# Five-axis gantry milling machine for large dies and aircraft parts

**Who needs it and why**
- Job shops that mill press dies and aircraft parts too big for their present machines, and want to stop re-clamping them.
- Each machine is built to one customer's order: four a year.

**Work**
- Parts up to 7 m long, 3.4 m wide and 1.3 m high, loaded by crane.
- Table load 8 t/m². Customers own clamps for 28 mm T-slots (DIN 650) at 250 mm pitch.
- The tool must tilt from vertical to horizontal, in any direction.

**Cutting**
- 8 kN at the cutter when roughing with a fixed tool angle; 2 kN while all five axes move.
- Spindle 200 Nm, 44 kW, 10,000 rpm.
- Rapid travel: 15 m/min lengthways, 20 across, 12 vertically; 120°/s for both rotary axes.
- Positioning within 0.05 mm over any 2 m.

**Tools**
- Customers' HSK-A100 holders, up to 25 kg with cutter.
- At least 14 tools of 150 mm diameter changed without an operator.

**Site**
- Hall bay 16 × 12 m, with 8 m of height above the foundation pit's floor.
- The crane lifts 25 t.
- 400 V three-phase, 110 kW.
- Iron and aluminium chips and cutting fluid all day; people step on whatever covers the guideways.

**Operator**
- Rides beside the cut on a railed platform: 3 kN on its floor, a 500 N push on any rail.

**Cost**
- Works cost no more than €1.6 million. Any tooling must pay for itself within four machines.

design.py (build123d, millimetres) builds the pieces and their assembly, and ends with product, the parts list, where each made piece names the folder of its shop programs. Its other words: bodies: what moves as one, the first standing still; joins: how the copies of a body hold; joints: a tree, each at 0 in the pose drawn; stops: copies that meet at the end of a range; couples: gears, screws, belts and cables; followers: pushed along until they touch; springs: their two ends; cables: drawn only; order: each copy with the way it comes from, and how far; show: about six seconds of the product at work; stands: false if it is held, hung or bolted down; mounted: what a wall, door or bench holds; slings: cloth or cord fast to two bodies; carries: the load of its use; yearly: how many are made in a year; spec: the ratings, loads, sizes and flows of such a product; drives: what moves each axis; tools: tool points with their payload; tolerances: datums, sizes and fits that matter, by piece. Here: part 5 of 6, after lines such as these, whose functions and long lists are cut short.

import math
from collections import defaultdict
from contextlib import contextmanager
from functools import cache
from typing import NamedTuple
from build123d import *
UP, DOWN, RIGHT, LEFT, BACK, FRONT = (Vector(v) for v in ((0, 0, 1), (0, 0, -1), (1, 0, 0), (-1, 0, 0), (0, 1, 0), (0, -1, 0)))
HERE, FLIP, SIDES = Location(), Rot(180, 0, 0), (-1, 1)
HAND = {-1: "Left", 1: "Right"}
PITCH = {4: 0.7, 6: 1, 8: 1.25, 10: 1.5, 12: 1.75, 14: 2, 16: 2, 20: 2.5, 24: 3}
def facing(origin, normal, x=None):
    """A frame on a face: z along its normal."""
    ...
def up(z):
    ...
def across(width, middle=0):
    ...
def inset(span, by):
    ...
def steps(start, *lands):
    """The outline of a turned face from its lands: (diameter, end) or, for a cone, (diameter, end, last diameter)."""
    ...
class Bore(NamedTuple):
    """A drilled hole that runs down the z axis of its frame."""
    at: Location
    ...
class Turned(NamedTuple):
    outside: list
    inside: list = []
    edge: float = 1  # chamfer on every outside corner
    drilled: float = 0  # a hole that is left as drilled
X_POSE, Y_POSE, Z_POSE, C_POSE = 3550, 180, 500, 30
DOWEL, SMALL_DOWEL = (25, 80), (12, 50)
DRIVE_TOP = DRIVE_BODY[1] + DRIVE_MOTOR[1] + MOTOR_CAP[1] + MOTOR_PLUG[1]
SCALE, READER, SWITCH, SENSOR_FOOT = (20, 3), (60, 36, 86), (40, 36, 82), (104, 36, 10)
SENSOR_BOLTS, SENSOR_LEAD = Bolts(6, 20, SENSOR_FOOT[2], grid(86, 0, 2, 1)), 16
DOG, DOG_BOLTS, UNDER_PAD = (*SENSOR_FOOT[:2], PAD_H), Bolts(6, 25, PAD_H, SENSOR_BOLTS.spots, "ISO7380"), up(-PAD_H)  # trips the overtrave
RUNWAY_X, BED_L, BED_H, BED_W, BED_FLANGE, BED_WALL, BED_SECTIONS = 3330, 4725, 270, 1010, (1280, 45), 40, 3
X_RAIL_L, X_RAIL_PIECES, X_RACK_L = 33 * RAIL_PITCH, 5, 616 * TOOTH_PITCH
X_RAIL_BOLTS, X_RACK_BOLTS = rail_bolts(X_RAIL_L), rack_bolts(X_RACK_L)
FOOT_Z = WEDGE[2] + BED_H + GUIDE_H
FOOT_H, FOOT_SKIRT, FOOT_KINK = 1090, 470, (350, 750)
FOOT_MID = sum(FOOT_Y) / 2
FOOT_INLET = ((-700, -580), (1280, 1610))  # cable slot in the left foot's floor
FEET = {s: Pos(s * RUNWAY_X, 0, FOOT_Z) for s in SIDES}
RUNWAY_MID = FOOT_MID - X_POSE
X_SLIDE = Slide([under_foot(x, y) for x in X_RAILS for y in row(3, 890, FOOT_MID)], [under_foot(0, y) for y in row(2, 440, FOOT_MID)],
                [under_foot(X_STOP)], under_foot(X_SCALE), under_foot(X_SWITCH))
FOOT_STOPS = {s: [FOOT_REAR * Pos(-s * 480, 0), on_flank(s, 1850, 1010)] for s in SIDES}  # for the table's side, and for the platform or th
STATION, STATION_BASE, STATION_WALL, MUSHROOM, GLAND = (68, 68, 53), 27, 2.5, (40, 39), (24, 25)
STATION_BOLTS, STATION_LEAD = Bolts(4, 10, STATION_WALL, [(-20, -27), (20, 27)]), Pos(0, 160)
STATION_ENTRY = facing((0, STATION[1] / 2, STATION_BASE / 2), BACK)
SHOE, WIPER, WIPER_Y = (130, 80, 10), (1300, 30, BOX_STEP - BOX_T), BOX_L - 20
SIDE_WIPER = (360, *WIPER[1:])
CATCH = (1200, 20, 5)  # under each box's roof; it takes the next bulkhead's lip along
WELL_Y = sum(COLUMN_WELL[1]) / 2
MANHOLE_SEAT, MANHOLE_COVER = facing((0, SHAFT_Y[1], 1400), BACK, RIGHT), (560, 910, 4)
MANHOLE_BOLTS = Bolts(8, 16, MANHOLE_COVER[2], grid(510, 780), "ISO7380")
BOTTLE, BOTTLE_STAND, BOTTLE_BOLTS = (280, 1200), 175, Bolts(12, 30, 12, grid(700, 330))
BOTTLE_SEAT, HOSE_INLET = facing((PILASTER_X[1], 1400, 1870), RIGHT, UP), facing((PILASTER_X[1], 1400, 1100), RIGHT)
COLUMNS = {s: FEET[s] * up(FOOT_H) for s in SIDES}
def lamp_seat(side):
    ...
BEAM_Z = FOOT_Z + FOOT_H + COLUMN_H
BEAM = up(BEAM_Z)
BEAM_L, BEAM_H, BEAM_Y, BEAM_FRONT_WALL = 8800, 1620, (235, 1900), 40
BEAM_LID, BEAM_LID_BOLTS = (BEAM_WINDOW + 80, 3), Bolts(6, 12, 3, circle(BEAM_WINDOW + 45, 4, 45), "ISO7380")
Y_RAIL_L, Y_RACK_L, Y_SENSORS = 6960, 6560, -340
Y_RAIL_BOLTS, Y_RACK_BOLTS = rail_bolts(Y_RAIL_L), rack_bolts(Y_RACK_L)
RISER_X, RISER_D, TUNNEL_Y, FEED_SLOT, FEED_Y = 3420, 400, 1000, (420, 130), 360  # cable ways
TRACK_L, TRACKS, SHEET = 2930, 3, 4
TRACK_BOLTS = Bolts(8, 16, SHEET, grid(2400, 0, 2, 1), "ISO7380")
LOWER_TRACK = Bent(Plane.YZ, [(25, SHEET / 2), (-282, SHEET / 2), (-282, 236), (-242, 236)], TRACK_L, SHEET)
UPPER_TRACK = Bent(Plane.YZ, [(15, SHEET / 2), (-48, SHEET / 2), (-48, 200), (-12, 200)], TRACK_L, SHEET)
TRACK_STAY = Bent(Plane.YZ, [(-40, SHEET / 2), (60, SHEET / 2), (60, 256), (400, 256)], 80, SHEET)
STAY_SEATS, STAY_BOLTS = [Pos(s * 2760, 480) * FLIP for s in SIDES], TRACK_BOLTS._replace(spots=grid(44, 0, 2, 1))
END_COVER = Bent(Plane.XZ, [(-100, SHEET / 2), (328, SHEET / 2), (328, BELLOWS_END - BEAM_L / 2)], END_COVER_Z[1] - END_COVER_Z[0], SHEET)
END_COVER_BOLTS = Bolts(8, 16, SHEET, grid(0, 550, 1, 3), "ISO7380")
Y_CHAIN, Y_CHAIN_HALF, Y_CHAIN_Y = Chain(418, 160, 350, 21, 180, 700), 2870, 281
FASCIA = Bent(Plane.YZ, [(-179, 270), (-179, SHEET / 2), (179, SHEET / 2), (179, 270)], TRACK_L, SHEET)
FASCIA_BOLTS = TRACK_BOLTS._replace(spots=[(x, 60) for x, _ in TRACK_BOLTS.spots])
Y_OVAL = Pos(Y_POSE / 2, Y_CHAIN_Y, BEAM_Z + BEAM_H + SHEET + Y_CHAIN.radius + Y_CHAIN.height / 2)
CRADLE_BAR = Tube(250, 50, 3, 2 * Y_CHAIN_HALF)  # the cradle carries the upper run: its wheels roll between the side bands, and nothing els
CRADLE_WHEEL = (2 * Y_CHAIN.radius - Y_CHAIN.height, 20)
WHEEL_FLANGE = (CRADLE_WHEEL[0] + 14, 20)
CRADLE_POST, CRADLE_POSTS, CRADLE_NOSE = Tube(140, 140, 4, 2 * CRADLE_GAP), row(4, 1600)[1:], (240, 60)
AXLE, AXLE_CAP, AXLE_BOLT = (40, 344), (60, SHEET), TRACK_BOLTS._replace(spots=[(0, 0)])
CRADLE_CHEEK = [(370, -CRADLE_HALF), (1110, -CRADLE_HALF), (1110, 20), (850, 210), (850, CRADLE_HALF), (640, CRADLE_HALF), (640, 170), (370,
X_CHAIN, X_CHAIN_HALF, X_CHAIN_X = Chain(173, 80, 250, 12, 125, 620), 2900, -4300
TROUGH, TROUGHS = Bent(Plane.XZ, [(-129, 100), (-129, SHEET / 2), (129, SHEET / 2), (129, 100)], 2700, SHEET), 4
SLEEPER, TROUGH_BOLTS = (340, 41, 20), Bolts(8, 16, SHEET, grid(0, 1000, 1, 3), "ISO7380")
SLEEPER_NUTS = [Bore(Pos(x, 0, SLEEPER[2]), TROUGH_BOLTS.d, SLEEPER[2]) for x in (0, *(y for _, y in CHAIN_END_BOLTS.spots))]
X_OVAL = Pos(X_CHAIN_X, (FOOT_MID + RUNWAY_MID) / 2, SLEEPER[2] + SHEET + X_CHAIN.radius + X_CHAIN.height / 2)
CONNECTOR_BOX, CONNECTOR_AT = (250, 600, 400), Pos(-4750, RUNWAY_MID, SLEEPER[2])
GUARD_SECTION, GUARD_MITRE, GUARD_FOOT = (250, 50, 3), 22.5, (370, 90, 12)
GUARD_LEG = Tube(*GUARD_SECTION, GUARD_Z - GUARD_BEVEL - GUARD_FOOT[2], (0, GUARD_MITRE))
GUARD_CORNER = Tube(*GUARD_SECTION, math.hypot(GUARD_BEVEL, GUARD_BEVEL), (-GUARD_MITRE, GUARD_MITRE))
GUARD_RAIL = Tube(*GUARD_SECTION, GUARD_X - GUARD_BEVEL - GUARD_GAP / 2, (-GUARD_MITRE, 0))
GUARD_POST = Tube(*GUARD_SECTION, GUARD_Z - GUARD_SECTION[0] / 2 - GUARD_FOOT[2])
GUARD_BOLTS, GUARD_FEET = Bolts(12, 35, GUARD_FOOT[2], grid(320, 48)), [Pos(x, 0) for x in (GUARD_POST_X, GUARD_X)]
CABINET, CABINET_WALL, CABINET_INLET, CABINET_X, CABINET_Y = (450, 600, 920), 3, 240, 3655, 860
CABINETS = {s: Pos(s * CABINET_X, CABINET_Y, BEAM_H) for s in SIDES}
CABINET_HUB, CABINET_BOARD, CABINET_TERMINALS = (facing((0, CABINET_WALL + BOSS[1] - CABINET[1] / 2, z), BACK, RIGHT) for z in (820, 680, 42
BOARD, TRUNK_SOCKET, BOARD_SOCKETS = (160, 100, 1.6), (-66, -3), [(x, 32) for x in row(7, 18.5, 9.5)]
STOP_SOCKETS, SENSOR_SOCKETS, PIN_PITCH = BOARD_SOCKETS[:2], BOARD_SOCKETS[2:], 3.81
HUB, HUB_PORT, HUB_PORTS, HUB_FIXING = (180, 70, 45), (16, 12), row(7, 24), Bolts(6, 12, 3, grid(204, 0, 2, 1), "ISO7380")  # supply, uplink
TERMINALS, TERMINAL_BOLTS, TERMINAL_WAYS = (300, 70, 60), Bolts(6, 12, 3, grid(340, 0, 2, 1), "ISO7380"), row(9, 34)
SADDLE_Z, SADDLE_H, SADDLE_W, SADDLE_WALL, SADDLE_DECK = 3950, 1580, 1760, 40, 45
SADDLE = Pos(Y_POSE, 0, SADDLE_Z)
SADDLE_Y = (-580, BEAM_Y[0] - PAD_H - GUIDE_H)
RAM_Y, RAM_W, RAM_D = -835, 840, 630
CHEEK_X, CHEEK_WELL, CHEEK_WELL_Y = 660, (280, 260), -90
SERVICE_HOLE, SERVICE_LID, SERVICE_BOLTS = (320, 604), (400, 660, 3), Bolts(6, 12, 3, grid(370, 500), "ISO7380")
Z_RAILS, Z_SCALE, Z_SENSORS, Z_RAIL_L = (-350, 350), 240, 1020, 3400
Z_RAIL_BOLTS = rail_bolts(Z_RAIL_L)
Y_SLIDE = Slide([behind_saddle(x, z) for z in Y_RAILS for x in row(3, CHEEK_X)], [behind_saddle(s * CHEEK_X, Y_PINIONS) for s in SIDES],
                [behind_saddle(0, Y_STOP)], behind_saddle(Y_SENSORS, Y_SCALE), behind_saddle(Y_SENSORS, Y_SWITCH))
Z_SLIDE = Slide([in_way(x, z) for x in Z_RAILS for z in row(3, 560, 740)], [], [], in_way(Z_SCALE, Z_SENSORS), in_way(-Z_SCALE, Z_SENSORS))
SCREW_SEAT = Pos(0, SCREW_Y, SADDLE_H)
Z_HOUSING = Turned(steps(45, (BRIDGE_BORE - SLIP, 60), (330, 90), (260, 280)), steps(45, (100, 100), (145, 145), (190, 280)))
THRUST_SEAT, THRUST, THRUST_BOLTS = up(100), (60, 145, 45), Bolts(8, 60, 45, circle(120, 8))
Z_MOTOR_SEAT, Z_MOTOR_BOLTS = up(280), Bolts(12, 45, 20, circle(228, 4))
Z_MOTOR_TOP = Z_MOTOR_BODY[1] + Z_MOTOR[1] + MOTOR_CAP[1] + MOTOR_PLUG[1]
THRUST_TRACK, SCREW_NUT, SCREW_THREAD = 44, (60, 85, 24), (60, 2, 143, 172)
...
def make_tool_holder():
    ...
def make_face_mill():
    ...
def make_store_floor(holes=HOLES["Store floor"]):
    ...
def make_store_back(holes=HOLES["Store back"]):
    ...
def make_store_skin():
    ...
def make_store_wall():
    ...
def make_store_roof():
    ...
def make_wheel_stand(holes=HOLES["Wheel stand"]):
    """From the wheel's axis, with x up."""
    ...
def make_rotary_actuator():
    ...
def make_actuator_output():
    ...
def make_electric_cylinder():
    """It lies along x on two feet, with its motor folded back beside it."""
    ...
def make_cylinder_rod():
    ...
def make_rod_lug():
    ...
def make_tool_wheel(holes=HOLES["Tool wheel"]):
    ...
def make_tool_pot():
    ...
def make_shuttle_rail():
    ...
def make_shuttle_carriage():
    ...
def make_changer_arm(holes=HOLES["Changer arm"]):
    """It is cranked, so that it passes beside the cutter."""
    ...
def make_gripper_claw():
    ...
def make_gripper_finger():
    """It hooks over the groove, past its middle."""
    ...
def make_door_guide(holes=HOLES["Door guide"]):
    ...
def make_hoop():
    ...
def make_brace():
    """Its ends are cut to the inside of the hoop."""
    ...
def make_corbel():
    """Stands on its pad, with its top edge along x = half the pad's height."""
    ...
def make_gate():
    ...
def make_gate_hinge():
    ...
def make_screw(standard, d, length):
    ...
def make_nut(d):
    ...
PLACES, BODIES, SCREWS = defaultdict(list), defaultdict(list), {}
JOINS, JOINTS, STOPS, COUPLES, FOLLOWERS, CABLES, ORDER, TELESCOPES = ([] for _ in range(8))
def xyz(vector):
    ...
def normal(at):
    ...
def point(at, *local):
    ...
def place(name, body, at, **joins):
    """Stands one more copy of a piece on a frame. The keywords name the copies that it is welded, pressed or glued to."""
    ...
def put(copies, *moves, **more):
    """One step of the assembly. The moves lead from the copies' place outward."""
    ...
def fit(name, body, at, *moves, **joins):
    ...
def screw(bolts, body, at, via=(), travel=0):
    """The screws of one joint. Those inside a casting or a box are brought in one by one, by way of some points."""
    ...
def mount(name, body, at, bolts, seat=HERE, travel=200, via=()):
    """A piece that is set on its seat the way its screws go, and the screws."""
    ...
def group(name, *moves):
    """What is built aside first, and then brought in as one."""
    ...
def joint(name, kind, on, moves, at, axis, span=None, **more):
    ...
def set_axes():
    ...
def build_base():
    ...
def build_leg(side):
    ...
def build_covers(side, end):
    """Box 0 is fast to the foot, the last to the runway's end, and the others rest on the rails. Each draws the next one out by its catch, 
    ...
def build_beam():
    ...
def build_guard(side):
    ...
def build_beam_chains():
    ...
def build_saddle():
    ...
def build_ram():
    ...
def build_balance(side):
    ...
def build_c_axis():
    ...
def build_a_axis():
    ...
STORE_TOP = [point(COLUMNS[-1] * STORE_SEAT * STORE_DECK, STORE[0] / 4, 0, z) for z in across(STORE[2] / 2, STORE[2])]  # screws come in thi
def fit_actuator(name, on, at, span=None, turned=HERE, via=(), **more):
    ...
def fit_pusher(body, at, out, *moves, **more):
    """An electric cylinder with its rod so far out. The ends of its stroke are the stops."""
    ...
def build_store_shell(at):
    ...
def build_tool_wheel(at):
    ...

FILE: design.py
def build_shuttle(at):
    shuttle, pusher, parked = at * SHUTTLE_SEAT, at * SHUTTLE_PUSHER, Rot(0, 0, ARM_CLEAR)
    arm, lug = shuttle * SWING_SEAT * OUTPUT_SEAT * parked, pusher * PUSHER_LINE * up(PUSHER_ROD[1]) * Rot(0, 0, 90)
    for rail in SMALL_RAILS:
        fit("Shuttle rail", "gantry", at * rail, RIGHT * STORE[0])
        screw(SMALL_RAIL_BOLTS, "gantry", at * rail)
    fit_pusher("shuttle", pusher, 0, UP * STORE[2], after={"store door": CHANGER_STROKE})
    screw(PUSHER_BOLTS, "gantry", pusher)
    with group("shuttle", RIGHT * STORE[0]):
        plate = fit("Shuttle", "shuttle", shuttle)
        fit("Rod lug", "shuttle", lug, FRONT * 100, weld=plate)
        for seat in SMALL_CARRIAGES:
            fit("Shuttle carriage", "shuttle", shuttle * seat, DOWN * 100)
            screw(SMALL_CARRIAGE_BOLTS, "shuttle", shuttle * seat)
        fit_actuator("changer arm", "shuttle", shuttle * SWING_SEAT, (-ARM_CLEAR, 180), parked, after={"store door": CHANGER_STROKE})
        mount("Changer arm", "changer arm", arm, OUTPUT_BOLTS)
        put([place("Gripper claw", "changer arm", arm * CLAW_SEAT), place("Gripper finger", "gripper finger", arm * CLAW_SEAT)], UP * 100)
        screw(CLAW_BOLTS, "changer arm", arm * CLAW_SEAT * CLAW_FOOT_SEAT)
    joint("gripper finger", "hinge", "changer arm", "gripper finger", arm * CLAW_SEAT * FINGER_PIN[1] * up(sum(FINGER_Z) / 2), -normal(arm * CLAW_SEAT), (0, FINGER_OPEN))
    screw(ROD_BOLT, "shuttle", lug)


def build_store_door(at):
    body, pusher = "store door", at * DOOR_PUSHER
    lug = pusher * PUSHER_LINE * up(PUSHER_ROD[1] + CHANGER_STROKE)
    with group(body, LEFT * 11, UP * 100, LEFT * 15, UP * STORE[2]):
        door = fit("Store door", body, at * DOOR_SEAT)
        fit("Rod lug", body, lug, LEFT * 100, weld=door)
        fit_pusher(body, pusher, CHANGER_STROKE, LEFT * 100)
        screw(ROD_BOLT, body, lug)
        put([place("Door guide", "gantry", at * f) for f in DOOR_GUIDES], UP * STORE[2])
    screw(PUSHER_BOLTS, "gantry", pusher, STORE_TOP, 100)
    for f in DOOR_GUIDES:
        screw(GUIDE_BOLTS, "gantry", at * f * GUIDE_SEAT)


def build_store():
    at = COLUMNS[-1] * STORE_SEAT
    with group("tool store", FRONT * 200):
        for build in (build_store_shell, build_shuttle, build_store_door, build_tool_wheel):
            build(at)
    screw(STORE_BOLTS, "gantry", at * STORE_BOLT_SEAT, STORE_TOP)
    roof = at * STORE_DECK * up(STORE_Z[1])
    fit("Store roof", "gantry", roof, UP * 100)
    for seat in LEDGE_SEATS:
        screw(ROOF_BOLTS, "gantry", roof * seat)


def build_platform():
    at, (width, length, floor_t) = FEET[1] * PLATFORM_SEAT, PLATFORM
    with group("platform", RIGHT * 200):
        floor = fit("Platform floor", "gantry", at * Pos(width / 2, 0, -floor_t))
        for seat in CORBEL_SEATS:
            corbel = fit("Corbel", "gantry", at * seat * up(CORBEL_PAD[2]), DOWN * 100, weld=floor)
            fit("Corbel pad", "gantry", at * seat, LEFT * 100, weld=corbel)
        hoops = put([place("Hoop", "gantry", at * seat, weld=floor) for seat in HOOPS], UP * 100)
        for s, seat, hoop in zip(SIDES, HOOPS, hoops):
            fit("Apron", "gantry", at * seat * Pos(0, APRON[1] / 2, -APRON[2] / 2), BACK * (s * 200), weld=[floor, hoop])
            fit("Knee rail", "gantry", at * seat * Pos(0, KNEE_Z, -KNEE_RAIL[2] / 2), BACK * (s * 200), weld=hoop)
        fit("Brace", "gantry", at * HOOPS[0], FRONT * 200, weld=hoops[0])
        post = fit("Gate post", "gantry", at * GATE_POST_AT, UP * 100, weld=floor)
        panel = facing(((width + HOOP_W - SHEET) / 2, HOOP_TUBE[0] + (SIDE_PANEL[0] - length) / 2, SIDE_PANEL[1] / 2), RIGHT, BACK)
        fit("Side panel", "gantry", at * panel, RIGHT * 200, weld=[floor, post, hoops[0]])
        gate = put([place("Gate hinge", "gantry", at * GATE_SEAT, weld=post), place("Gate", "gate", at * GATE_SEAT)], LEFT * 200, FRONT * 100, UP * 2000)
    joint("gate", "hinge", "gantry", "gate", at * GATE_SEAT * up(GATE_Z[0]), UP, (0, GATE_OPEN), holds_by=gate)
    for seat in CORBEL_SEATS:
        screw(CORBEL_BOLTS, "gantry", at * seat)


def build_machine():
    set_axes()
    build_base()
    for side in SIDES:
        build_leg(side)
        for end in SIDES:
            build_covers(side, end)
    build_beam()
    for side in SIDES:
        build_guard(side)
    build_beam_chains()
    build_saddle()
    build_ram()
    for side in SIDES:
        build_balance(side)
    build_c_axis()
    build_a_axis()
    build_store()
    build_platform()


build_machine()

ORANGE, GREEN = "#e8702a plastic", "#3d8a4a plastic"
TRUNK, POWER, SERVO, SIGNAL, FEEDBACK, LEAD = (32, ORANGE), (22, ORANGE), (16, ORANGE), (12, "grey plastic"), (7, GREEN), (6, "grey plastic")
WATER, OIL, BALANCE, AIR, GREASE, LINK = (20, "black rubber"), (10, "black rubber"), (22, "black rubber"), (6, "blue plastic"), (4, "steel"), (1.5, "blue plastic")
SMALL_SERVO = (10, ORANGE)
BEND, SOCKET_H = 4, 8  # a bend's radius in diameters; a plug on its board


def on(body, at, *points):
    """Stations of a cable on one body. A fourth number is the radius of the bend there."""
    return [(body, point(at, *p[:3]), sum(p[3:])) for p in points]


def lay(kind, *stretches):
    """A cable that runs straight from station to station, with its corners rounded."""
    d, finish = kind
    stations = [station for stretch in stretches for station in stretch]
    legs = [b[1] - a[1] for a, b in zip(stations, stations[1:])]
    wants = [0, *((s[2] or BEND * d) * math.tan(math.radians(a.get_angle(b)) / 2) for s, a, b in zip(stations[1:], legs, legs[1:])), 0]
    room = [min(1, (leg.length - 2) / (a + b + 0.001)) for leg, a, b in zip(legs, wants, wants[1:])]
    cuts = [0, *(want * min(a, b) for want, a, b in zip(wants[1:], room, room[1:])), 0]
    through = []
    for (body, start, _), (next_body, end, _), leg, first, last in zip(stations, stations[1:], legs, cuts, cuts[1:]):
        way = leg.normalized()
        through += [[body, xyz(start + way * first), xyz(way)]] * (first > 0.5 or not through) + [[next_body, xyz(end - way * last), xyz(way)]]
    CABLES.append({"d": d, "finish": finish, "through": through})


def from_supply(end, lane):
    """From the connector box round one half of the runway chain, and up into the left foot."""
    x, rise = X_CHAIN_X + lane, sum(FOOT_INLET[0]) / 2 - RUNWAY_X
    low, high = across(2 * X_CHAIN.radius, X_OVAL.position.Z)
    start, turn_y, inlet = RUNWAY_MID + end * (100 - 0.7 * lane), X_OVAL.position.Y + end * (X_CHAIN_HALF + X_CHAIN.radius), sum(FOOT_INLET[1]) / 2 + end * (80 + 0.7 * lane)
    return (on("frame", HERE, (CONNECTOR_AT.position.X + CONNECTOR_BOX[0] / 2, start, 180), (x, start, 180), (x, start + end * 380, low))
            + on("runway chains", HERE, (x, turn_y, low, X_CHAIN.radius), (x, turn_y, high, X_CHAIN.radius))
            + on("gantry", HERE, (x, FOOT_MID + end * 580, high), (x, inlet, 300), (rise, inlet, 300), (rise, inlet, 850)))


def up_column(side, u, v, low=FOOT_Z + FOOT_H - 200):
    return on("gantry", Pos(side * RISER_X + u, WELL_Y + v), (0, 0, low), (0, 0, BEAM_Z + 250))


def along_beam(start, end, u, v):
    return on("gantry", BEAM * Pos(0, TUNNEL_Y + v, BEAM_H / 2 + u), (start, 0, 0), (end, 0, 0))


def from_terminal(side, way, y=0):
    x = TERMINAL_WAYS[way]
    start = point(CABINET_TERMINALS, x, -math.copysign(17, y), TERMINALS[2])
    return on("gantry", BEAM * CABINETS[side], tuple(start), (0.7 * x, y, start.Z), (0.7 * x, y, -250))


def from_socket(side, spot):
    start = point(CABINET_BOARD, *spot, BOARD[2] + SOCKET_H)
    return on("gantry", BEAM * CABINETS[side], tuple(start), (start.X, 60, start.Z), (start.X, 60, -250))


def from_hub(side, number):
    start = point(CABINET_HUB, HUB_PORTS[number], 0, HUB[2] + HUB_PORT[1])
    return on("gantry", BEAM * CABINETS[side], tuple(start), (start.X, 90, start.Z), (start.X, 90, -250))


def to_saddle(side, lane, source):
    """Along the beam's tunnel, up through its top, round one half of the beam chain, and forward beside the mast."""
    y, feed = Y_CHAIN_Y + lane, (side * (110 + 0.6 * lane), FEED_Y + 0.35 * lane)
    low, high = across(2 * Y_CHAIN.radius, Y_OVAL.position.Z)
    turn_x, out = Y_POSE / 2 + side * (Y_CHAIN_HALF + Y_CHAIN.radius), side * (220 - 0.9 * lane)
    return (along_beam(source * 3250, source * 450, 60 * side * source, lane) + on("gantry", HERE, (*feed, low - 450), (*feed, low), (side * 650, y, low))
            + on("beam chains", HERE, (turn_x, y, low, Y_CHAIN.radius), (turn_x, y, high, Y_CHAIN.radius))
            + on("saddle", Pos(Y_POSE, 0, high), (side * 660, y, 0), (side * 480, y, 130), (out, y, 130), (out, 30, 130)))


def down_cheek(side, u, v, low):
    return on("saddle", SADDLE * Pos(side * CHEEK_X + u, CHEEK_WELL_Y + v), (0, 0, SADDLE_H + 500), (0, 0, low))


def to_ram(side, lane, twists=True):
    """Through a chain box, round its loop, and in through the shoulder. What goes on to the fork hangs free for 2.5 m, and twists with C."""
    y, (inner, outer), low, window = LOOP_Y + lane, across(2 * LOOP.radius, LOOP_X), LOOP_Z - LOOP.radius, sum(SHOULDER_WINDOW) / 2
    x, cleat = (side * 60, window - 400) if twists else (side * 150, RAM_RIBS[0] - 60)
    arch = [(850, 10, 6700, 150), (1270, -480, 6300), (1450, -600, 5930), (1300, -680, 5800), (1205, -720, 6130), (1245, -740, 6600), (1130, -740, 6810), (850, -740, 6810), (850, -740, 6530)]
    slack, beside = (arch, Pos(0.7 * lane, 0.45 * lane, 0.3 * lane)) if side > 0 else ([(-outer, -300, 6340)], up(-0.55 * lane))
    return (on("saddle", Pos(Y_POSE, 0) * beside, *slack) + on("saddle", Pos(Y_POSE, 0, beside.position.Z), (side * outer, y, 6340))
            + on(f"{HAND[side].lower()} ram chain", Pos(Y_POSE, y, low), (side * outer, 0, 0, LOOP.radius), (side * inner, 0, 0, LOOP.radius))
            + on("ram", RAM, (side * inner, y - RAM_Y, window), (side * 300, y - RAM_Y, window), (x, 0.7 * lane, window), (x, 0.7 * lane, cleat)))


def to_fork(angle, side):
    """Through the C sleeve, and out under the fork's top into one arm."""
    x, y = polar(35, angle)
    return on("fork", FORK, (x, y, FORK_TOP + 560), (x, y, 540 - side * x))


def to_station(body, at, inside):
    """From so far inside a casting, out through the gland and round into a stop station."""
    return (on(body, at * STATION_LEAD, (0, 0, -inside), (0, 0, 70), (0, -55, 70), (0, -55, STATION_BASE / 2))
            + on(body, at * STATION_ENTRY, (0, 0, GLAND[1])))

def through_trunnion(u, y, z, outer=200, low=-200):
    """Down an arm and round a loop that hangs free under the A axis, so that the tilt is spread over 1.3 m or more; then in through the trunnion."""
    bend = abs(outer - y) / 2
    return on("fork", FORK, (u, outer, 520), (u, outer, low, bend), (u, y, low, bend), (u, y, z))


def lay_cables():
    for side, way, lane in ((-1, 0, -75), (1, 0, -25), (1, 8, 25)):
        lay(TRUNK, from_supply(-1, lane), up_column(-1, -70, -80 - 0.7 * lane), along_beam(-3250, 3250, -140, -lane) * (side > 0), from_terminal(side, way, -70)[::-1])
    for side, lane in ((-1, 50), (1, 64)):
        crossing = along_beam(-3250, 3250, 160, 0) * (side > 0)
        lay(SIGNAL, from_supply(-1, lane), up_column(-1, -70, -80 - lane), crossing, from_socket(side, TRUNK_SOCKET)[::-1])
        lay(FEEDBACK, from_supply(-1, lane + 28), up_column(-1, -50, -80 - lane), crossing, from_hub(side, 1)[::-1])
        lay(LEAD, from_socket(side, SENSOR_SOCKETS[2])[:2], from_hub(side, 0)[1::-1])
    for side in SIDES:
        foot, column = FEET[side], COLUMNS[side]
        for k, seat in enumerate(X_SLIDE.drives):
            lay(SERVO, from_terminal(side, 1 + k), up_column(side, 0, 80 * k - 40)[::-1], on("gantry", foot * seat, (0, 0, DRIVE_TOP + 150), (0, 0, DRIVE_TOP)))
        for kind, source, seat, v in ((FEEDBACK, from_hub(side, 2), X_SLIDE.reader, -120), (LEAD, from_socket(side, SENSOR_SOCKETS[0]), X_SLIDE.switch, -80)):
            lay(kind, source, up_column(side, -side * 60, v)[::-1], on("gantry", foot * seat, (0, 0, 250), (0, 0, 0)))
        for spot, seat, v in zip(STOP_SOCKETS, FOOT_STOPS[side], (-40, -20)):
            lay(LEAD, from_socket(side, spot), up_column(side, -side * 60, v)[::-1], to_station("gantry", foot * seat, 250))
        lay(LEAD, from_socket(side, SENSOR_SOCKETS[1]), up_column(side, -side * 60, 120, BEAM_Z - 250)[::-1], on("gantry", column * lamp_seat(side), (0, 0, -150), (0, 0, 0)))
        lay(SERVO, from_terminal(side, 3), to_saddle(side, -130, side), down_cheek(side, 0, -100, 1050),
            on("saddle", SADDLE * Y_SLIDE.drives[side > 0], (0, 200, DRIVE_TOP + 90), (0, 0, DRIVE_TOP + 90), (0, 0, DRIVE_TOP)))
        outlet, inlet = point(BOTTLE_SEAT, -BOTTLE[1] / 2 - 30, 0, BOTTLE_STAND - side * 20), point(HOSE_INLET, side * 20, 0, BOTTLE_STAND - side * 20)
        lay(BALANCE, on("gantry", COLUMNS[1], tuple(outlet), tuple(inlet)), up_column(1, 80 + side * 20, inlet.Y - WELL_Y, FOOT_Z + FOOT_H + inlet.Z), to_saddle(side, -102, 1),
            down_cheek(side, side * (CYLINDER_X - CHEEK_X), 80, ROD_PORTS[side].position.Z), on("saddle", SADDLE * ROD_PORTS[side], (0, 0, SADDLE_Y[0] - CYLINDER_Y - BARREL.outside[0][0])))
    lay(POWER, from_terminal(1, 4), to_saddle(1, 110, 1), on("saddle", SADDLE * SCREW_SEAT * Z_MOTOR_SEAT * up(Z_MOTOR_TOP), (120, 170, 360), (0, 0, 250), (0, 0, 0)))
    for k, (kind, source, seat) in enumerate(((FEEDBACK, from_hub(-1, 3), Y_SLIDE.reader), (LEAD, from_socket(-1, SENSOR_SOCKETS[3]), Y_SLIDE.switch),
                                              (FEEDBACK, from_hub(1, 3), Z_SLIDE.reader), (LEAD, from_socket(-1, SENSOR_SOCKETS[4]), Z_SLIDE.switch))):
        side = 1 if seat.position.X > 0 else -1
        lay(kind, source, to_saddle(side, 12 * k - 80, side), down_cheek(side, -side * 130, 20 * k - 60, seat.position.Z), on("saddle", SADDLE * seat, (0, 0, 150), (0, 0, 0)))
    lay_head_cables()
    lay_changer_cables()


def lay_changer_cables():
    store = COLUMNS[-1] * STORE_SEAT
    swing = store * SHUTTLE_SEAT * SWING_SEAT
    arm = swing * OUTPUT_SEAT * Rot(0, 0, ARM_CLEAR)

    def into_store(k):
        """Down the column, and forward through the pilaster and the store's back."""
        hole = store * STORE_LEADS[k]
        return from_terminal(-1, 8 - k) + up_column(-1, -20, 18 * k - 150, hole.position.Z)[::-1] + on("gantry", hole, (0, 0, -200), (0, 0, 90 + 16 * k))

    def to_shuttle(k):
        """Along the floor, and round a loop that rolls on it as the shuttle goes out."""
        x, y, z, (near, far) = 280 - 16 * k, -90 - 16 * k, STORE_PLATE + 6, inset((CHANGE_Y + 150, CHANGE_Y + 320), 16 * k)
        return (on("gantry", store, (STORE_BOLT_SEAT.position.X, y, z), (x, far, z), (-270, far, z, 70), (-270, near, z, 70))
                + on("shuttle", store, (-130, near, z), (-20 + 16 * k, near, 52 + 80 * k)))

    def to_plug(body, at, reach=70):
        return on(body, at * up(SMALL_PLUG[1]), (0, 0, reach), (0, 0, 0))

    lay(POWER, from_supply(1, -97), up_column(-1, -70, 12), from_terminal(-1, 8, -70)[::-1])
    lay(LEAD, into_store(0), to_shuttle(0), on("shuttle", store, (-20, CHANGE_Y, 52)), on("shuttle", swing, (0, 0, -SHUTTLE[2] - 12)),
        on("changer arm", arm, (0, 0, 45), (200, 150, 30), (340, 225, 60)), to_plug("changer arm", arm * CLAW_SEAT * CLAW_PLUG, 40))
    lay(SMALL_SERVO, into_store(1), to_shuttle(1), to_plug("shuttle", swing * ACTUATOR_PLUG, 130))
    lay(SMALL_SERVO, into_store(2), on("gantry", store, (240, -300, 1100), (240, -1985, 1100), (240, -1985, 26), (100, -1700, 26)), to_plug("gantry", store * SHUTTLE_PUSHER * PUSHER_PLUG, 170))
    lay(SMALL_SERVO, into_store(3), on("gantry", store, (334, -600, 842)), to_plug("gantry", store * DOOR_PUSHER * PUSHER_PLUG))
    lay(SMALL_SERVO, into_store(4), on("gantry", store, (-330, -160, 980)), to_plug("gantry", store * STAND_SEAT * ACTUATOR_PLUG, 260))


def lay_head_cables():
    clamp, tilt_clamp = C_AXIS * up(C_TOP + C_LID_T), FORK * ARMS[1] * up(CLAMP_U)

    def motor(k):
        return from_terminal(1, 5 + k) + to_saddle(1, 35 * k, 1) + to_ram(1, 50 * k - 50, k > 0)

    def hose(k, twists=True):
        return from_supply(1, 30 * k - 75) + up_column(-1, -70, 40 + 20 * k) + to_saddle(-1, 24 * k + 15, -1) + to_ram(-1, 27 * k - 35, twists)

    def to_c_stator(at):
        return on("ram", C_AXIS * up(400) * at, (0, 0, 75)) + on("ram", C_AXIS * at, (0, 0, 75), (0, 0, (C_STATOR[1] - C_PILOT) / 2))

    def on_tilt_stator(y, side=1):
        return -ARM_FACE, y, TILT_SEAT.position.X + side * math.sqrt(TILT_STATOR[1] ** 2 / 4 - y ** 2)

    def to_nipple(side):
        return on("carrier", FORK * WATER_PORTS[side], (0, 0, NIPPLE.inside[-1][1]))

    def encoder(k, twists=True):
        return from_hub(-1, 4 + k) + to_saddle(-1, 8 * k - 35, -1) + to_ram(-1, 8 * k - 100, twists)

    def socket(spot, high=130):
        return on("fork", FORK * FORK_BOARD, (*spot, BOARD[2] + SOCKET_H), (*spot, high))

    def to_release(u, y, z, level):
        end = math.sqrt(RELEASE.outside[4][0] ** 2 - y ** 2)
        return through_trunnion(u, y, z, math.copysign(200, y)) + on("carrier", FORK, (CARRIER_WELL_X, y, z), (CARRIER_WELL_X, y, 130), (155, y, level), (end, y, level))

    lay(SERVO, motor(0), to_c_stator(C_LEAD))
    lay(SERVO, motor(1), to_fork(180, -1), on("fork", FORK, (-ARM_FACE, 0, 508), on_tilt_stator(0)))
    lay(POWER, motor(2), to_fork(125, -1), through_trunnion(-490, 27, -25, 240, -220),
        on("carrier", FORK, (-193, 27, -25, 68), (-193, 27, SPINDLE_LEAD.position.Z, 68), tuple(point(SPINDLE_LEAD, 0, 0, -29))))
    lay(WATER, hose(1), to_fork(335, 1), on("fork", FORK, (580, -20, 510), (580, 0, 0)), to_nipple(1))
    lay(WATER, to_nipple(-1), on("fork", FORK, (-ARM_FACE, 0, 0), on_tilt_stator(0, -1)))
    lay(WATER, on("fork", FORK, on_tilt_stator(-60), (-ARM_FACE, -60, 520)), to_fork(235, -1)[::-1],
        on("ram", RAM, (20, -130, RAM_RIBS[-1] + 300), (-130, -130, RAM_RIBS[-1] + 300), (-130, -130, RAM_RIBS[0] - 60)), to_c_stator(C_WATER[1]))
    lay(WATER, hose(0, False), to_c_stator(C_WATER[0]))
    lay(OIL, hose(2), to_fork(5, 1), through_trunnion(515, 16, 28),  # cutting fluid
        on("carrier", FORK, (CARRIER_WELL_X, 16, 28), (CARRIER_WELL_X, 16, 130)), on("carrier", FORK * RELEASE_SEAT * UNION_PORT, (0, 0, 105), (0, 0, 0)))
    lay(OIL, hose(3), to_fork(35, 1), to_release(530, 32, 0, 260))
    lay(OIL, hose(4), to_fork(70, 1), on("fork", FORK, (490, 110, 530), (490, 110, 130), (CLAMP_U + CLAMP[2], 110, 130)))
    lay(OIL, hose(5, False), on("ram", clamp, (-130, 110, 250), (-130, 110, CLAMP[2])))
    lay(AIR, hose(4.5), to_fork(93, 1), through_trunnion(545, 20, -30), on("carrier", FORK, (CARRIER_WELL_X, 20, -30), (CARRIER_WELL_X, CARRIER_DRAINS[-1][1], -30)),
        on("carrier", FORK * Pos(CARRIER_DRAINS[-1]), (0, 0, -100), (0, 0, -330)), on("carrier", FORK * AIR_PORT * up(ELBOW_H), (90, 0, 0), (ELBOW_REACH, 0, 0)))
    lay(GREASE, on("fork", FORK * GREASE_SEAT, (0, 0, GREASE_THREAD[2]), (0, 0, -80)),
        on("fork", FORK, *((GREASE_SEAT.position.X, *polar((WHEEL_TIP + WHEEL_ROOM) / 4, angle)) for angle in (30, 46, 62, 78))))
    lay(FEEDBACK, encoder(0, False), on("ram", clamp * READER_SEAT, (-80, 0, 250), (0, 0, 120), (0, 0, ANGLE_READER[2])))
    lay(FEEDBACK, encoder(1), to_fork(264, 1), on("fork", tilt_clamp * READER_SEAT * up(ANGLE_READER[2]), (520, 0, 30), (0, 0, 30), (0, 0, 0)))
    lay(FEEDBACK, encoder(2), to_fork(208, 1), to_release(545, -20, -30, 235))  # spindle speed
    lay(SIGNAL, from_supply(1, 95), up_column(-1, -70, 170), to_saddle(-1, -6, -1), to_ram(-1, -62), to_fork(290, 1), on("fork", FORK, (460, 0, 530)), socket(TRUNK_SOCKET)[::-1])
    lay(LEAD, socket(STOP_SOCKETS[0], 70), to_station("fork", FORK * HEAD_STOP, 90))
    lay(LEAD, socket(SENSOR_SOCKETS[0]), on("fork", FORK * BUTTON_SEAT, (60, 0, -110), (0, 0, -110), (0, 0, BUTTON_THREAD[2])))
    lay(LEAD, socket(SENSOR_SOCKETS[1]), to_release(530, -32, 0, 260))  # drawbar sensors
    for x in across(2 * PIN_PITCH, STOP_SOCKETS[1][0]):  # the head has one stop, so the plug in the second socket bridges both channels
        lay(LINK, socket((x - PIN_PITCH / 2, STOP_SOCKETS[1][1]), 30), socket((x + PIN_PITCH / 2, STOP_SOCKETS[1][1]), 30)[::-1])


lay_cables()

# ---- Materials, finishes and bought units
IRON, DUCTILE, MILD, C45, ALLOY, CASE_STEEL = "cast iron", "ductile iron", "mild steel S235", "steel C45", "alloy steel 42CrMo4", "case-hardening steel 16MnCr5"
TREAD_STEEL = "structural steel S355"  # the runway covers are walked on
ALUMINIUM, CAST_ALUMINIUM, SHEET_ALUMINIUM, NYLON = "aluminium 6061-T6", "aluminium A356", "aluminium 5052-H32", "PA6-GF30"
GREY, PALE, STORE_GREY, COVER_GREY, DARK_GREY, BLACK, RED = (f"#{c} paint" for c in ("a9a7b0", "c9c9d0", "857c85", "6b666f", "45424b", "26242c", "d9402c"))
STEEL, BLACKENED, RUBBER, PLASTIC = "steel", "blackened steel", "black rubber", "black plastic"
ACETAL, PALE_PLASTIC = "acetal (POM)", "#d8d6d8 plastic"
FEED_DRIVE = "servomotor 400 V 7 kW, 30 Nm, with brake, encoder, planetary gearbox 30:1 and pinion"
LIFT_DRIVE = "servomotor 400 V 19 kW, 75 Nm, with brake, encoder and planetary gearbox 4:1"
C_MOTOR, A_MOTOR = (f"frameless torque motor {size}, in a closed water jacket" for size in ("440 x 210, 400 V 9 kW, 1400 Nm", "310 x 110, 400 V 4 kW, 350 Nm"))
SPINDLE_MOTOR = "frameless spindle motor 220 x 325, 400 V 44 kW, 200 Nm"
SCREW_UNIT, CYLINDER = "ball screw 80 x 20 with preloaded nut", "hydraulic cylinder 80 / 40 x 1550 with end cushions"
STOP_UNIT, CONE_UNIT = "emergency stop station 68 x 68, 40 mm head, 2 NC, with M20 gland", "cone of an HSK-A100 clamping set, with its seal for the coolant tube"
SWIVEL_UNIT, RELEASE_UNIT = "rotary hose fitting M16 x 1.5 for hose 13, water, 10 bar", "tool release cylinder 80 / 30 x 10 with return spring, rotary union, speed and drawbar sensors 24 V 3 W"
GATE_UNIT = "self-closing safety gate 1140, ISO 14122-3, with weld-on spring hinge"
ROTARY_UNIT = "hollow-shaft servo actuator size 40, 400 V 1 kW, with strain wave gear 160:1, output bearing, brake and encoder"
PUSHER_UNIT = "electric cylinder 40 x 450, ball screw of lead 10, with servomotor 400 V 400 W, brake and encoder"
GRIPPER_UNIT = "tool gripper HSK-A100 with key and locking finger, shut by its spring, opened by a solenoid 24 V 30 W"
C_RING_THREADS, A_RING_THREADS = C_INNER_BOLTS.tapped(up(C_BEARING[2])), A_INNER_BOLTS.tapped(up(A_BEARING[2]))


def made(material, finish=None):
    return {"material": material} | ({"finish": finish} if finish else {})


def bought(what, kg, finish=STEEL, material=ALLOY, **more):
    return {"bought": what, "grams": round(1000 * kg), "finish": finish, "material": material} | more


def thread(male, d, pitch, start, end, at=HERE):
    return {"male": male, "d": d, "pitch": pitch, "from": xyz(point(at, 0, 0, start)), "to": xyz(point(at, 0, 0, end))}


def threads(holes):
    return [thread(False, hole.d, PITCH[hole.d], 0, -hole.depth, hole.at) for hole in holes]


def with_folders(pieces):
    return {name: entry if "bought" in entry else {"folder": name.lower().replace(" ", "_")} | entry for name, entry in pieces.items()}


def every(*names):
    return [f"{name}-{k + 1}" for name in names for k in range(len(PLACES[name]))]


def copies(name, piece=None):
    piece = piece or make_screw(*SCREWS[name])
    return [at * piece for at in PLACES[name]]


if __name__ == "__main__":
    assembly = Compound(children=[
        *copies("Table section", make_table_section()),  # Table section
        *copies("Levelling wedge", make_levelling_wedge()),  # Levelling wedge
        *copies("Runway bed", make_runway_bed()),  # Runway bed
        *copies("Runway rail", make_rail(X_RAIL_L, X_RAIL_BOLTS)),  # Runway rail
        *copies("Runway rack", make_rack(X_RACK_L, X_RACK_BOLTS)),  # Runway rack
        *copies("Runway scale", make_plate((X_RACK_L, *SCALE), corner=0)),  # Runway scale
        *copies("Carriage", make_carriage()),  # Carriage
        *copies("Feed gearmotor", make_feed_gearmotor()),  # Feed gearmotor
        *copies("Feed pinion", make_feed_pinion()),  # Feed pinion
        *copies("Stop block", make_stop_block()),  # Stop block
        *copies("Buffer", make_buffer()),  # Buffer
        *copies("Trip dog", make_plate(DOG, DOG_BOLTS.clear(), 4)),  # Trip dog
        *copies("Scale reader", make_sensor(READER)),  # Scale reader
        *copies("Overtravel switch", make_sensor(SWITCH)),  # Overtravel switch
        *copies("Stop station", make_stop_station()),  # Stop station
        *copies("Stop station lid", make_stop_station_lid()),  # Stop station lid
        *copies("Stop button", make_stop_button()),  # Stop button
        *copies("Cable gland", make_lead_gland()),  # Cable gland
        *copies("Anchor rail", make_plate(SLEEPER, SLEEPER_NUTS, 0)),  # Anchor rail
        *copies("Chain trough", make_bent(TROUGH, HOLES["Chain trough"])),  # Chain trough
        *copies("Runway chain", make_chain_oval(X_CHAIN, X_CHAIN_HALF, X_POSE / 2)),  # Runway chain
        *copies("Runway chain end", make_chain_end(X_CHAIN)),  # Runway chain end
        *copies("Connector box", make_connector_box()),  # Connector box
        *copies("Tow arm", make_tow_arm()),  # Tow arm
        *copies("Cover box 0", make_cover_box(0)),  # Cover box 0
        *copies("Cover box 1", make_cover_box(1)),  # Cover box 1
        *copies("Cover box 2", make_cover_box(2)),  # Cover box 2
        *copies("Cover box 3", make_cover_box(3)),  # Cover box 3
        *copies("Cover box 4", make_cover_box(4)),  # Cover box 4
        *copies("Cover box 5", make_cover_box(5)),  # Cover box 5
        *copies("Cover box 6", make_cover_box(6)),  # Cover box 6
        *copies("Cover box 7", make_cover_box(7)),  # Cover box 7
        *copies("Cover box 8", make_cover_box(8)),  # Cover box 8
        *copies("Cover box 9", make_cover_box(9)),  # Cover box 9
        *copies("Cover bulkhead 1", make_bulkhead(1)),  # Cover bulkhead 1
        *copies("Cover bulkhead 2", make_bulkhead(2)),  # Cover bulkhead 2
        *copies("Cover bulkhead 3", make_bulkhead(3)),  # Cover bulkhead 3
        *copies("Cover bulkhead 4", make_bulkhead(4)),  # Cover bulkhead 4
        *copies("Cover bulkhead 5", make_bulkhead(5)),  # Cover bulkhead 5
        *copies("Cover bulkhead 6", make_bulkhead(6)),  # Cover bulkhead 6
        *copies("Cover bulkhead 7", make_bulkhead(7)),  # Cover bulkhead 7
        *copies("Cover bulkhead 8", make_bulkhead(8)),  # Cover bulkhead 8
        *copies("Cover bulkhead 9", make_bulkhead(9)),  # Cover bulkhead 9
        *copies("Cover flange", make_cover_flange()),  # Cover flange
        *copies("Runway end plate", make_runway_end_plate()),  # Runway end plate
        *copies("Glide shoe", make_glide_shoe()),  # Glide shoe
        *copies("Cover catch", make_plate(CATCH, corner=0)),  # Cover catch
        *copies("Cover wiper", make_plate(WIPER, corner=0)),  # Cover wiper
        *copies("Side wiper", make_plate(SIDE_WIPER, corner=0)),  # Side wiper
        *copies("Left foot", make_foot(-1, HOLES["Left foot"])),  # Left foot
        *copies("Right foot", make_foot(1, HOLES["Right foot"])),  # Right foot
        *copies("Foot door", make_plate(SERVICE_LID, SERVICE_BOLTS.clear(), 30)),  # Foot door
        *copies("Left column", make_column(-1, HOLES["Left column"])),  # Left column
        *copies("Right column", make_column(1, HOLES["Right column"])),  # Right column
        *copies("Manhole cover", make_plate(MANHOLE_COVER, MANHOLE_BOLTS.clear(), 60)),  # Manhole cover
        *copies("Work lamp", make_work_lamp()),  # Work lamp
        *copies("Accumulator", make_accumulator()),  # Accumulator
        *copies("Beam", make_beam()),  # Beam
        *copies("Beam lid", make_disc(BEAM_LID, BEAM_LID_BOLTS.clear())),  # Beam lid
        *copies("Beam rail", make_rail(Y_RAIL_L, Y_RAIL_BOLTS)),  # Beam rail
        *copies("Beam rack", make_rack(Y_RACK_L, Y_RACK_BOLTS)),  # Beam rack
        *copies("Beam scale", make_plate((Y_RACK_L, *SCALE), corner=0)),  # Beam scale
        *copies("Lower track", make_bent(LOWER_TRACK, TRACK_BOLTS.clear())),  # Lower track
        *copies("Upper track", make_bent(UPPER_TRACK, TRACK_BOLTS.clear())),  # Upper track
        *copies("Track stay", make_bent(TRACK_STAY, STAY_BOLTS.clear())),  # Track stay
        *copies("Beam end cover", make_bent(END_COVER, END_COVER_BOLTS.clear())),  # Beam end cover
        *copies("Fascia", make_bent(FASCIA, FASCIA_BOLTS.clear())),  # Fascia
        *copies("Middle fascia", make_middle_fascia()),  # Middle fascia
        *copies("Left bellows", make_bellows(-1)),  # Left bellows
        *copies("Right bellows", make_bellows(1)),  # Right bellows
        *copies("Beam chain", make_chain_oval(Y_CHAIN, Y_CHAIN_HALF, Y_POSE / 2)),  # Beam chain
        *copies("Beam chain end", make_chain_end(Y_CHAIN)),  # Beam chain end
        *copies("Cradle bar", make_tube(CRADLE_BAR)),  # Cradle bar
        *copies("Cradle post", make_tube(CRADLE_POST)),  # Cradle post
        *copies("Cradle nose", make_cradle_nose()),  # Cradle nose
        *copies("Cradle axle", make_cradle_axle()),  # Cradle axle
        *copies("Cradle wheel", make_cradle_disc(CRADLE_WHEEL, HOLES["Cradle wheel"])),  # Cradle wheel
        *copies("Wheel flange", make_cradle_disc(WHEEL_FLANGE, HOLES["Wheel flange"])),  # Wheel flange
        *copies("Axle cap", make_disc(AXLE_CAP, AXLE_BOLT.clear())),  # Axle cap
        *copies("Cradle cheek", make_shaped_plate(CRADLE_CHEEK, SHEET, HOLES["Cradle cheek"])),  # Cradle cheek
        *copies("Axle bracket", make_axle_bracket()),  # Axle bracket
        *copies("Guard rail", make_tube(GUARD_RAIL)),  # Guard rail
        *copies("Guard corner", make_tube(GUARD_CORNER)),  # Guard corner
        *copies("Guard leg", make_tube(GUARD_LEG)),  # Guard leg
        *copies("Guard post", make_tube(GUARD_POST)),  # Guard post
        *copies("Guard foot", make_plate(GUARD_FOOT, GUARD_BOLTS.clear())),  # Guard foot
        *copies("Terminal cabinet", make_cabinet()),  # Terminal cabinet
        *copies("Cabinet door", make_plate((CABINET[0], CABINET[2], CABINET_WALL), HOLES["Cabinet door"], 4)),  # Cabinet door
        *copies("Terminal rail", make_terminal_rail()),  # Terminal rail
        *copies("Encoder hub", make_encoder_hub()),  # Encoder hub
        *copies("Sensor board", make_sensor_board()),  # Sensor board
        *copies("Saddle", make_saddle()),  # Saddle
        *copies("Service lid", make_plate(SERVICE_LID, SERVICE_BOLTS.clear(), 30)),  # Service lid
        *copies("Post foot", make_disc(FOOT_PLATE, HOLES["Post foot"])),  # Post foot
        *copies("Mast", make_tube(MAST)),  # Mast
        *copies("Mast arm", make_tube(MAST_ARM, HOLES["Mast arm"])),  # Mast arm
        *copies("Post", make_tube(POST)),  # Post
        *copies("Chain box floor", make_chain_box_floor()),  # Chain box floor
        *copies("Chain box side", make_chain_box_side()),  # Chain box side
        *copies("Chain box hood", make_bent(CHAIN_BOX_HOOD)),  # Chain box hood
        *copies("Loop guide", make_bent(LOOP_GUIDE, HOLES["Loop guide"])),  # Loop guide
        *copies("Ram chain", make_chain_loop()),  # Ram chain
        *copies("Ram chain end", make_chain_end(LOOP, LOOP_END_T, LOOP_END_THREADS)),  # Ram chain end
        *copies("Cable shield", make_shaped_plate(CABLE_SHIELD, SHEET, corner=SHEET)),  # Cable shield
        *copies("Cylinder stool", make_cylinder_stool()),  # Cylinder stool
        *copies("Balance cylinder", make_turned(BARREL, FOOT_PLATE_BOLTS.clear())),  # Balance cylinder
        *copies("Balance rod", make_turned(PISTON_ROD)),  # Balance rod
        *copies("Screw bridge", make_screw_bridge()),  # Screw bridge
        *copies("Screw housing", make_turned(Z_HOUSING, HOLES["Screw housing"])),  # Screw housing
        *copies("Thrust bearing outer ring", make_bearing_ring(THRUST, True, 2, THRUST_TRACK, THRUST_BOLTS.clear())),  # Thrust bearing outer ring
        *copies("Thrust bearing inner ring", make_bearing_ring(THRUST, False, 2, THRUST_TRACK)),  # Thrust bearing inner ring
        *copies("Ball screw", make_turned(BALL_SCREW)),  # Ball screw
        *copies("Ball nut", make_turned(BALL_NUT, NUT_BOLTS.clear(FLIP))),  # Ball nut
        *copies("Screw lock nut", make_lock_nut(SCREW_NUT)),  # Screw lock nut

        *copies("Coupling", make_turned(COUPLING)),  # Coupling
        *copies("Lift gearmotor", make_lift_gearmotor()),  # Lift gearmotor
        *copies("Lift motor shaft", make_lift_motor_shaft()),  # Lift motor shaft
        *copies("Ram", make_ram()),  # Ram
        *copies("Ram rail", make_rail(Z_RAIL_L, Z_RAIL_BOLTS)),  # Ram rail
        *copies("Ram scale", make_plate((Z_RAIL_L, *SCALE), corner=0)),  # Ram scale
        *copies("Nut bracket", make_nut_bracket()),  # Nut bracket
        *copies("Name plate", make_plate(NAME_PLATE, NAME_BOLTS.clear())),  # Name plate
        *copies("Round lid", make_disc(LID, LID_BOLTS.clear())),  # Round lid
        *copies("Neck", make_neck()),  # Neck
        *copies("Neck lid", make_neck_lid()),  # Neck lid
        *copies("C sleeve", make_turned(C_SLEEVE, HOLES["C sleeve"])),  # C sleeve
        *copies("C bearing outer ring", make_bearing_ring(C_BEARING, True, sunk=C_OUTER_BOLTS)),  # C bearing outer ring
        *copies("C bearing inner ring", make_bearing_ring(C_BEARING, False, holes=C_RING_THREADS)),  # C bearing inner ring
        *copies("C upper bearing outer ring", make_bearing_ring(C_UPPER_BEARING, True)),  # C upper bearing outer ring
        *copies("C upper bearing inner ring", make_bearing_ring(C_UPPER_BEARING, False)),  # C upper bearing inner ring
        *copies("C stator", make_turned(ring_shape(C_STATOR), C_STATOR_BOLTS.tapped(FLIP))),  # C stator
        *copies("C rotor", make_turned(C_ROTOR, C_ROTOR_BOLTS.clear(C_ROTOR_SEAT))),  # C rotor
        *copies("C seal", make_lip_seal(C_SEAL)),  # C seal
        *copies("Axis clamp", make_turned(ring_shape(CLAMP), CLAMP_BOLTS.clear() + SENSOR_BOLTS.tapped(READER_SEAT))),  # Axis clamp
        *copies("Encoder ring", make_turned(ENCODER_RING, ENCODER_BOLTS.clear())),  # Encoder ring
        *copies("Angle reader", make_sensor(ANGLE_READER)),  # Angle reader
        *copies("Fork", make_fork()),  # Fork
        *copies("Fork cover", make_fork_cover()),  # Fork cover
        *copies("Screw plug", make_screw_plug()),  # Screw plug
        *copies("Grease nipple", make_grease_nipple()),  # Grease nipple
        *copies("Release button", make_release_button()),  # Release button
        *copies("A bearing outer ring", make_bearing_ring(A_BEARING, True, sunk=A_OUTER_BOLTS)),  # A bearing outer ring
        *copies("A bearing inner ring", make_bearing_ring(A_BEARING, False, holes=A_RING_THREADS)),  # A bearing inner ring
        *copies("A seal", make_lip_seal(A_SEAL)),  # A seal
        *copies("Drive trunnion", make_turned(DRIVE_TRUNNION, HOLES["Drive trunnion"])),  # Drive trunnion
        *copies("Clamp trunnion", make_turned(CLAMP_TRUNNION, HOLES["Clamp trunnion"])),  # Clamp trunnion
        *copies("Fitting ring", make_fitting_ring()),  # Fitting ring
        *copies("Tilt wheel", make_wheel(WHEEL_BLANK, HERE, 0, HOLES["Tilt wheel"])),  # Tilt wheel
        *copies("Tilt wheel half", make_wheel(SPRUNG_BLANK, FLIP, SPRUNG_TURN, HOLES["Tilt wheel half"])),  # Tilt wheel half
        *copies("Wheel spring", make_ring(WHEEL_SPRING)),  # Wheel spring
        *copies("Tilt pinion shaft", make_pinion_shaft()),  # Tilt pinion shaft
        *copies("Tilt motor flange", make_turned(MOTOR_FLANGE, HOLES["Tilt motor flange"])),  # Tilt motor flange
        *copies("Tilt bearing outer ring", make_bearing_ring(TILT_BEARING, True)),  # Tilt bearing outer ring
        *copies("Tilt bearing inner ring", make_bearing_ring(TILT_BEARING, False)),  # Tilt bearing inner ring
        *copies("Bell spacer", make_ring(BELL_SPACER)),  # Bell spacer
        *copies("Tilt spacer", make_ring(TILT_SPACER)),  # Tilt spacer
        *copies("Key", make_key()),  # Key
        *copies("Rotor bell", make_rotor_bell()),  # Rotor bell
        *copies("Tilt rotor", make_ring(TILT_ROTOR)),  # Tilt rotor
        *copies("Bell lock nut", make_lock_nut(BELL_NUT)),  # Bell lock nut
        *copies("Tilt stator", make_turned(ring_shape(TILT_STATOR), TILT_STATOR_BOLTS.tapped(FLIP))),  # Tilt stator
        *copies("Spindle carrier", make_spindle_carrier()),  # Spindle carrier
        *copies("Water swivel", make_water_swivel()),  # Water swivel
        *copies("Hose nipple", make_nipple()),  # Hose nipple
        *copies("Spindle hood", make_spindle_hood()),  # Spindle hood
        *copies("Hood lid", make_plate(HOOD_LID, HOOD_LID_BOLTS.clear())),  # Hood lid
        *copies("Nose cowl", make_nose_cowl()),  # Nose cowl
        *copies("Rating plate", make_plate(RATING_PLATE, RATING_BOLTS.clear())),  # Rating plate
        *copies("Spindle shaft", make_spindle_shaft()),  # Spindle shaft
        *copies("Flinger", make_turned(FLINGER)),  # Flinger
        *copies("Front bearing outer ring", make_bearing_ring(FRONT_BEARING, True, 2)),  # Front bearing outer ring
        *copies("Front bearing inner ring", make_bearing_ring(FRONT_BEARING, False, 2)),  # Front bearing inner ring
        *copies("Rear bearing outer ring", make_roller_ring(True)),  # Rear bearing outer ring
        *copies("Rear bearing inner ring", make_roller_ring(False)),  # Rear bearing inner ring
        *copies("Inner spacer", make_ring(INNER_SPACER)),  # Inner spacer
        *copies("Outer spacer", make_ring(OUTER_SPACER)),  # Outer spacer
        *copies("Spindle lock nut", make_lock_nut(SPINDLE_NUT)),  # Spindle lock nut
        *copies("Spindle nose", make_turned(SPINDLE_NOSE, HOLES["Spindle nose"])),  # Spindle nose
        *copies("Nose cap", make_nose_cap()),  # Nose cap
        *copies("Air elbow", make_air_elbow()),  # Air elbow
        *copies("Spindle jacket", make_spindle_jacket()),  # Spindle jacket
        *copies("Spindle shield", make_turned(SHIELD, HOLES["Spindle shield"])),  # Spindle shield
        *copies("Spindle stator", make_ring(SPINDLE_STATOR)),  # Spindle stator
        *copies("Spindle rotor", make_ring(SPINDLE_ROTOR)),  # Spindle rotor
        *copies("O-ring", make_o_ring()),  # O-ring
        *copies("Tone wheel", make_ring(TONE_WHEEL)),  # Tone wheel
        *copies("Drawbar", make_turned(DRAWBAR)),  # Drawbar
        *copies("Clamping cone", make_clamping_cone()),  # Clamping cone
        *copies("Cone seal", make_turned(ring_shape(CONE_SEAL, 0.5))),  # Cone seal
        *copies("Gripper segment", make_gripper_segment()),  # Gripper segment
        *copies("Disc springs", make_disc_springs()),  # Disc springs
        *copies("Release unit", make_turned(RELEASE, [*RELEASE_BOLTS.clear(), Bore(UNION_PORT, COOLANT_BORE, UNION_PORT.position.X)])),  # Release unit
        *copies("Release piston", make_turned(RELEASE_PISTON)),  # Release piston
        *copies("Tool holder", make_tool_holder()),  # Tool holder
        *copies("Coolant tube", make_turned(COOLANT_TUBE)),  # Coolant tube
        *copies("Face mill", make_face_mill()),  # Face mill
        *copies("Store floor", make_store_floor()),  # Store floor
        *copies("Store back", make_store_back()),  # Store back
        *copies("Store skin", make_store_skin()),  # Store skin
        *copies("Store wall", make_store_wall()),  # Store wall
        *copies("Roof ledge", make_plate(ROOF_LEDGE, HOLES["Roof ledge"], 0)),  # Roof ledge
        *copies("Store roof", make_store_roof()),  # Store roof
        *copies("Wheel stand", make_wheel_stand()),  # Wheel stand
        *copies("Stand rib", make_shaped_plate(STAND_RIB, STORE_PLATE)),  # Stand rib
        *copies("Rotary actuator", make_rotary_actuator()),  # Rotary actuator
        *copies("Actuator output", make_actuator_output()),  # Actuator output
        *copies("Tool wheel", make_tool_wheel()),  # Tool wheel
        *copies("Tool pot", make_tool_pot()),  # Tool pot
        *copies("Electric cylinder", make_electric_cylinder()),  # Electric cylinder
        *copies("Cylinder rod", make_cylinder_rod()),  # Cylinder rod
        *copies("Rod lug", make_rod_lug()),  # Rod lug
        *copies("Shuttle rail", make_shuttle_rail()),  # Shuttle rail
        *copies("Shuttle carriage", make_shuttle_carriage()),  # Shuttle carriage
        *copies("Shuttle", make_plate(SHUTTLE, HOLES["Shuttle"], 0)),  # Shuttle
        *copies("Changer arm", make_changer_arm()),  # Changer arm
        *copies("Gripper claw", make_gripper_claw()),  # Gripper claw
        *copies("Gripper finger", make_gripper_finger()),  # Gripper finger
        *copies("Store door", make_plate(STORE_DOOR)),  # Store door
        *copies("Door guide", make_door_guide()),  # Door guide
        *copies("Guide bar", make_plate(GUIDE_BAR, HOLES["Guide bar"], 0)),  # Guide bar
        *copies("Cylinder pad", make_plate(PUSHER_PAD, HOLES["Cylinder pad"])),  # Cylinder pad
        *copies("Platform floor", make_plate(PLATFORM, corner=0)),  # Platform floor
        *copies("Corbel", make_corbel()),  # Corbel
        *copies("Corbel pad", make_plate(CORBEL_PAD, CORBEL_BOLTS.clear())),  # Corbel pad
        *copies("Hoop", make_hoop()),  # Hoop
        *copies("Apron", make_plate(APRON, corner=0)),  # Apron
        *copies("Knee rail", make_plate(KNEE_RAIL, corner=0)),  # Knee rail
        *copies("Brace", make_brace()),  # Brace
        *copies("Side panel", make_plate(SIDE_PANEL, corner=0)),  # Side panel
        *copies("Gate post", make_tube(GATE_POST)),  # Gate post
        *copies("Gate hinge", make_gate_hinge()),  # Gate hinge
        *copies("Gate", make_gate()),  # Gate
        *copies("Dowel", make_turned(Turned(steps(0, DOWEL), edge=DOWEL[0] / 10))),  # Dowel
        *copies("Small dowel", make_turned(Turned(steps(0, SMALL_DOWEL), edge=SMALL_DOWEL[0] / 10))),  # Small dowel
        *copies("Lock nut M24", make_nut(24)),  # Lock nut M24
        *copies("Sunk screw M6x16"),  # Sunk screw M6x16
        *copies("Sunk screw M8x25"),  # Sunk screw M8x25
        *copies("Sunk screw M8x40"),  # Sunk screw M8x40
        *copies("Hex screw M24x100"),  # Hex screw M24x100
        *copies("Hex screw M24x130"),  # Hex screw M24x130
        *copies("Cap screw M4x10"),  # Cap screw M4x10
        *copies("Cap screw M6x20"),  # Cap screw M6x20
        *copies("Cap screw M6x25"),  # Cap screw M6x25
        *copies("Cap screw M6x35"),  # Cap screw M6x35
        *copies("Cap screw M8x25"),  # Cap screw M8x25
        *copies("Cap screw M8x35"),  # Cap screw M8x35
        *copies("Cap screw M8x60"),  # Cap screw M8x60
        *copies("Cap screw M10x25"),  # Cap screw M10x25
        *copies("Cap screw M10x35"),  # Cap screw M10x35
        *copies("Cap screw M10x45"),  # Cap screw M10x45
        *copies("Cap screw M10x60"),  # Cap screw M10x60
        *copies("Cap screw M12x30"),  # Cap screw M12x30
        *copies("Cap screw M12x35"),  # Cap screw M12x35
        *copies("Cap screw M12x45"),  # Cap screw M12x45
        *copies("Cap screw M12x50"),  # Cap screw M12x50
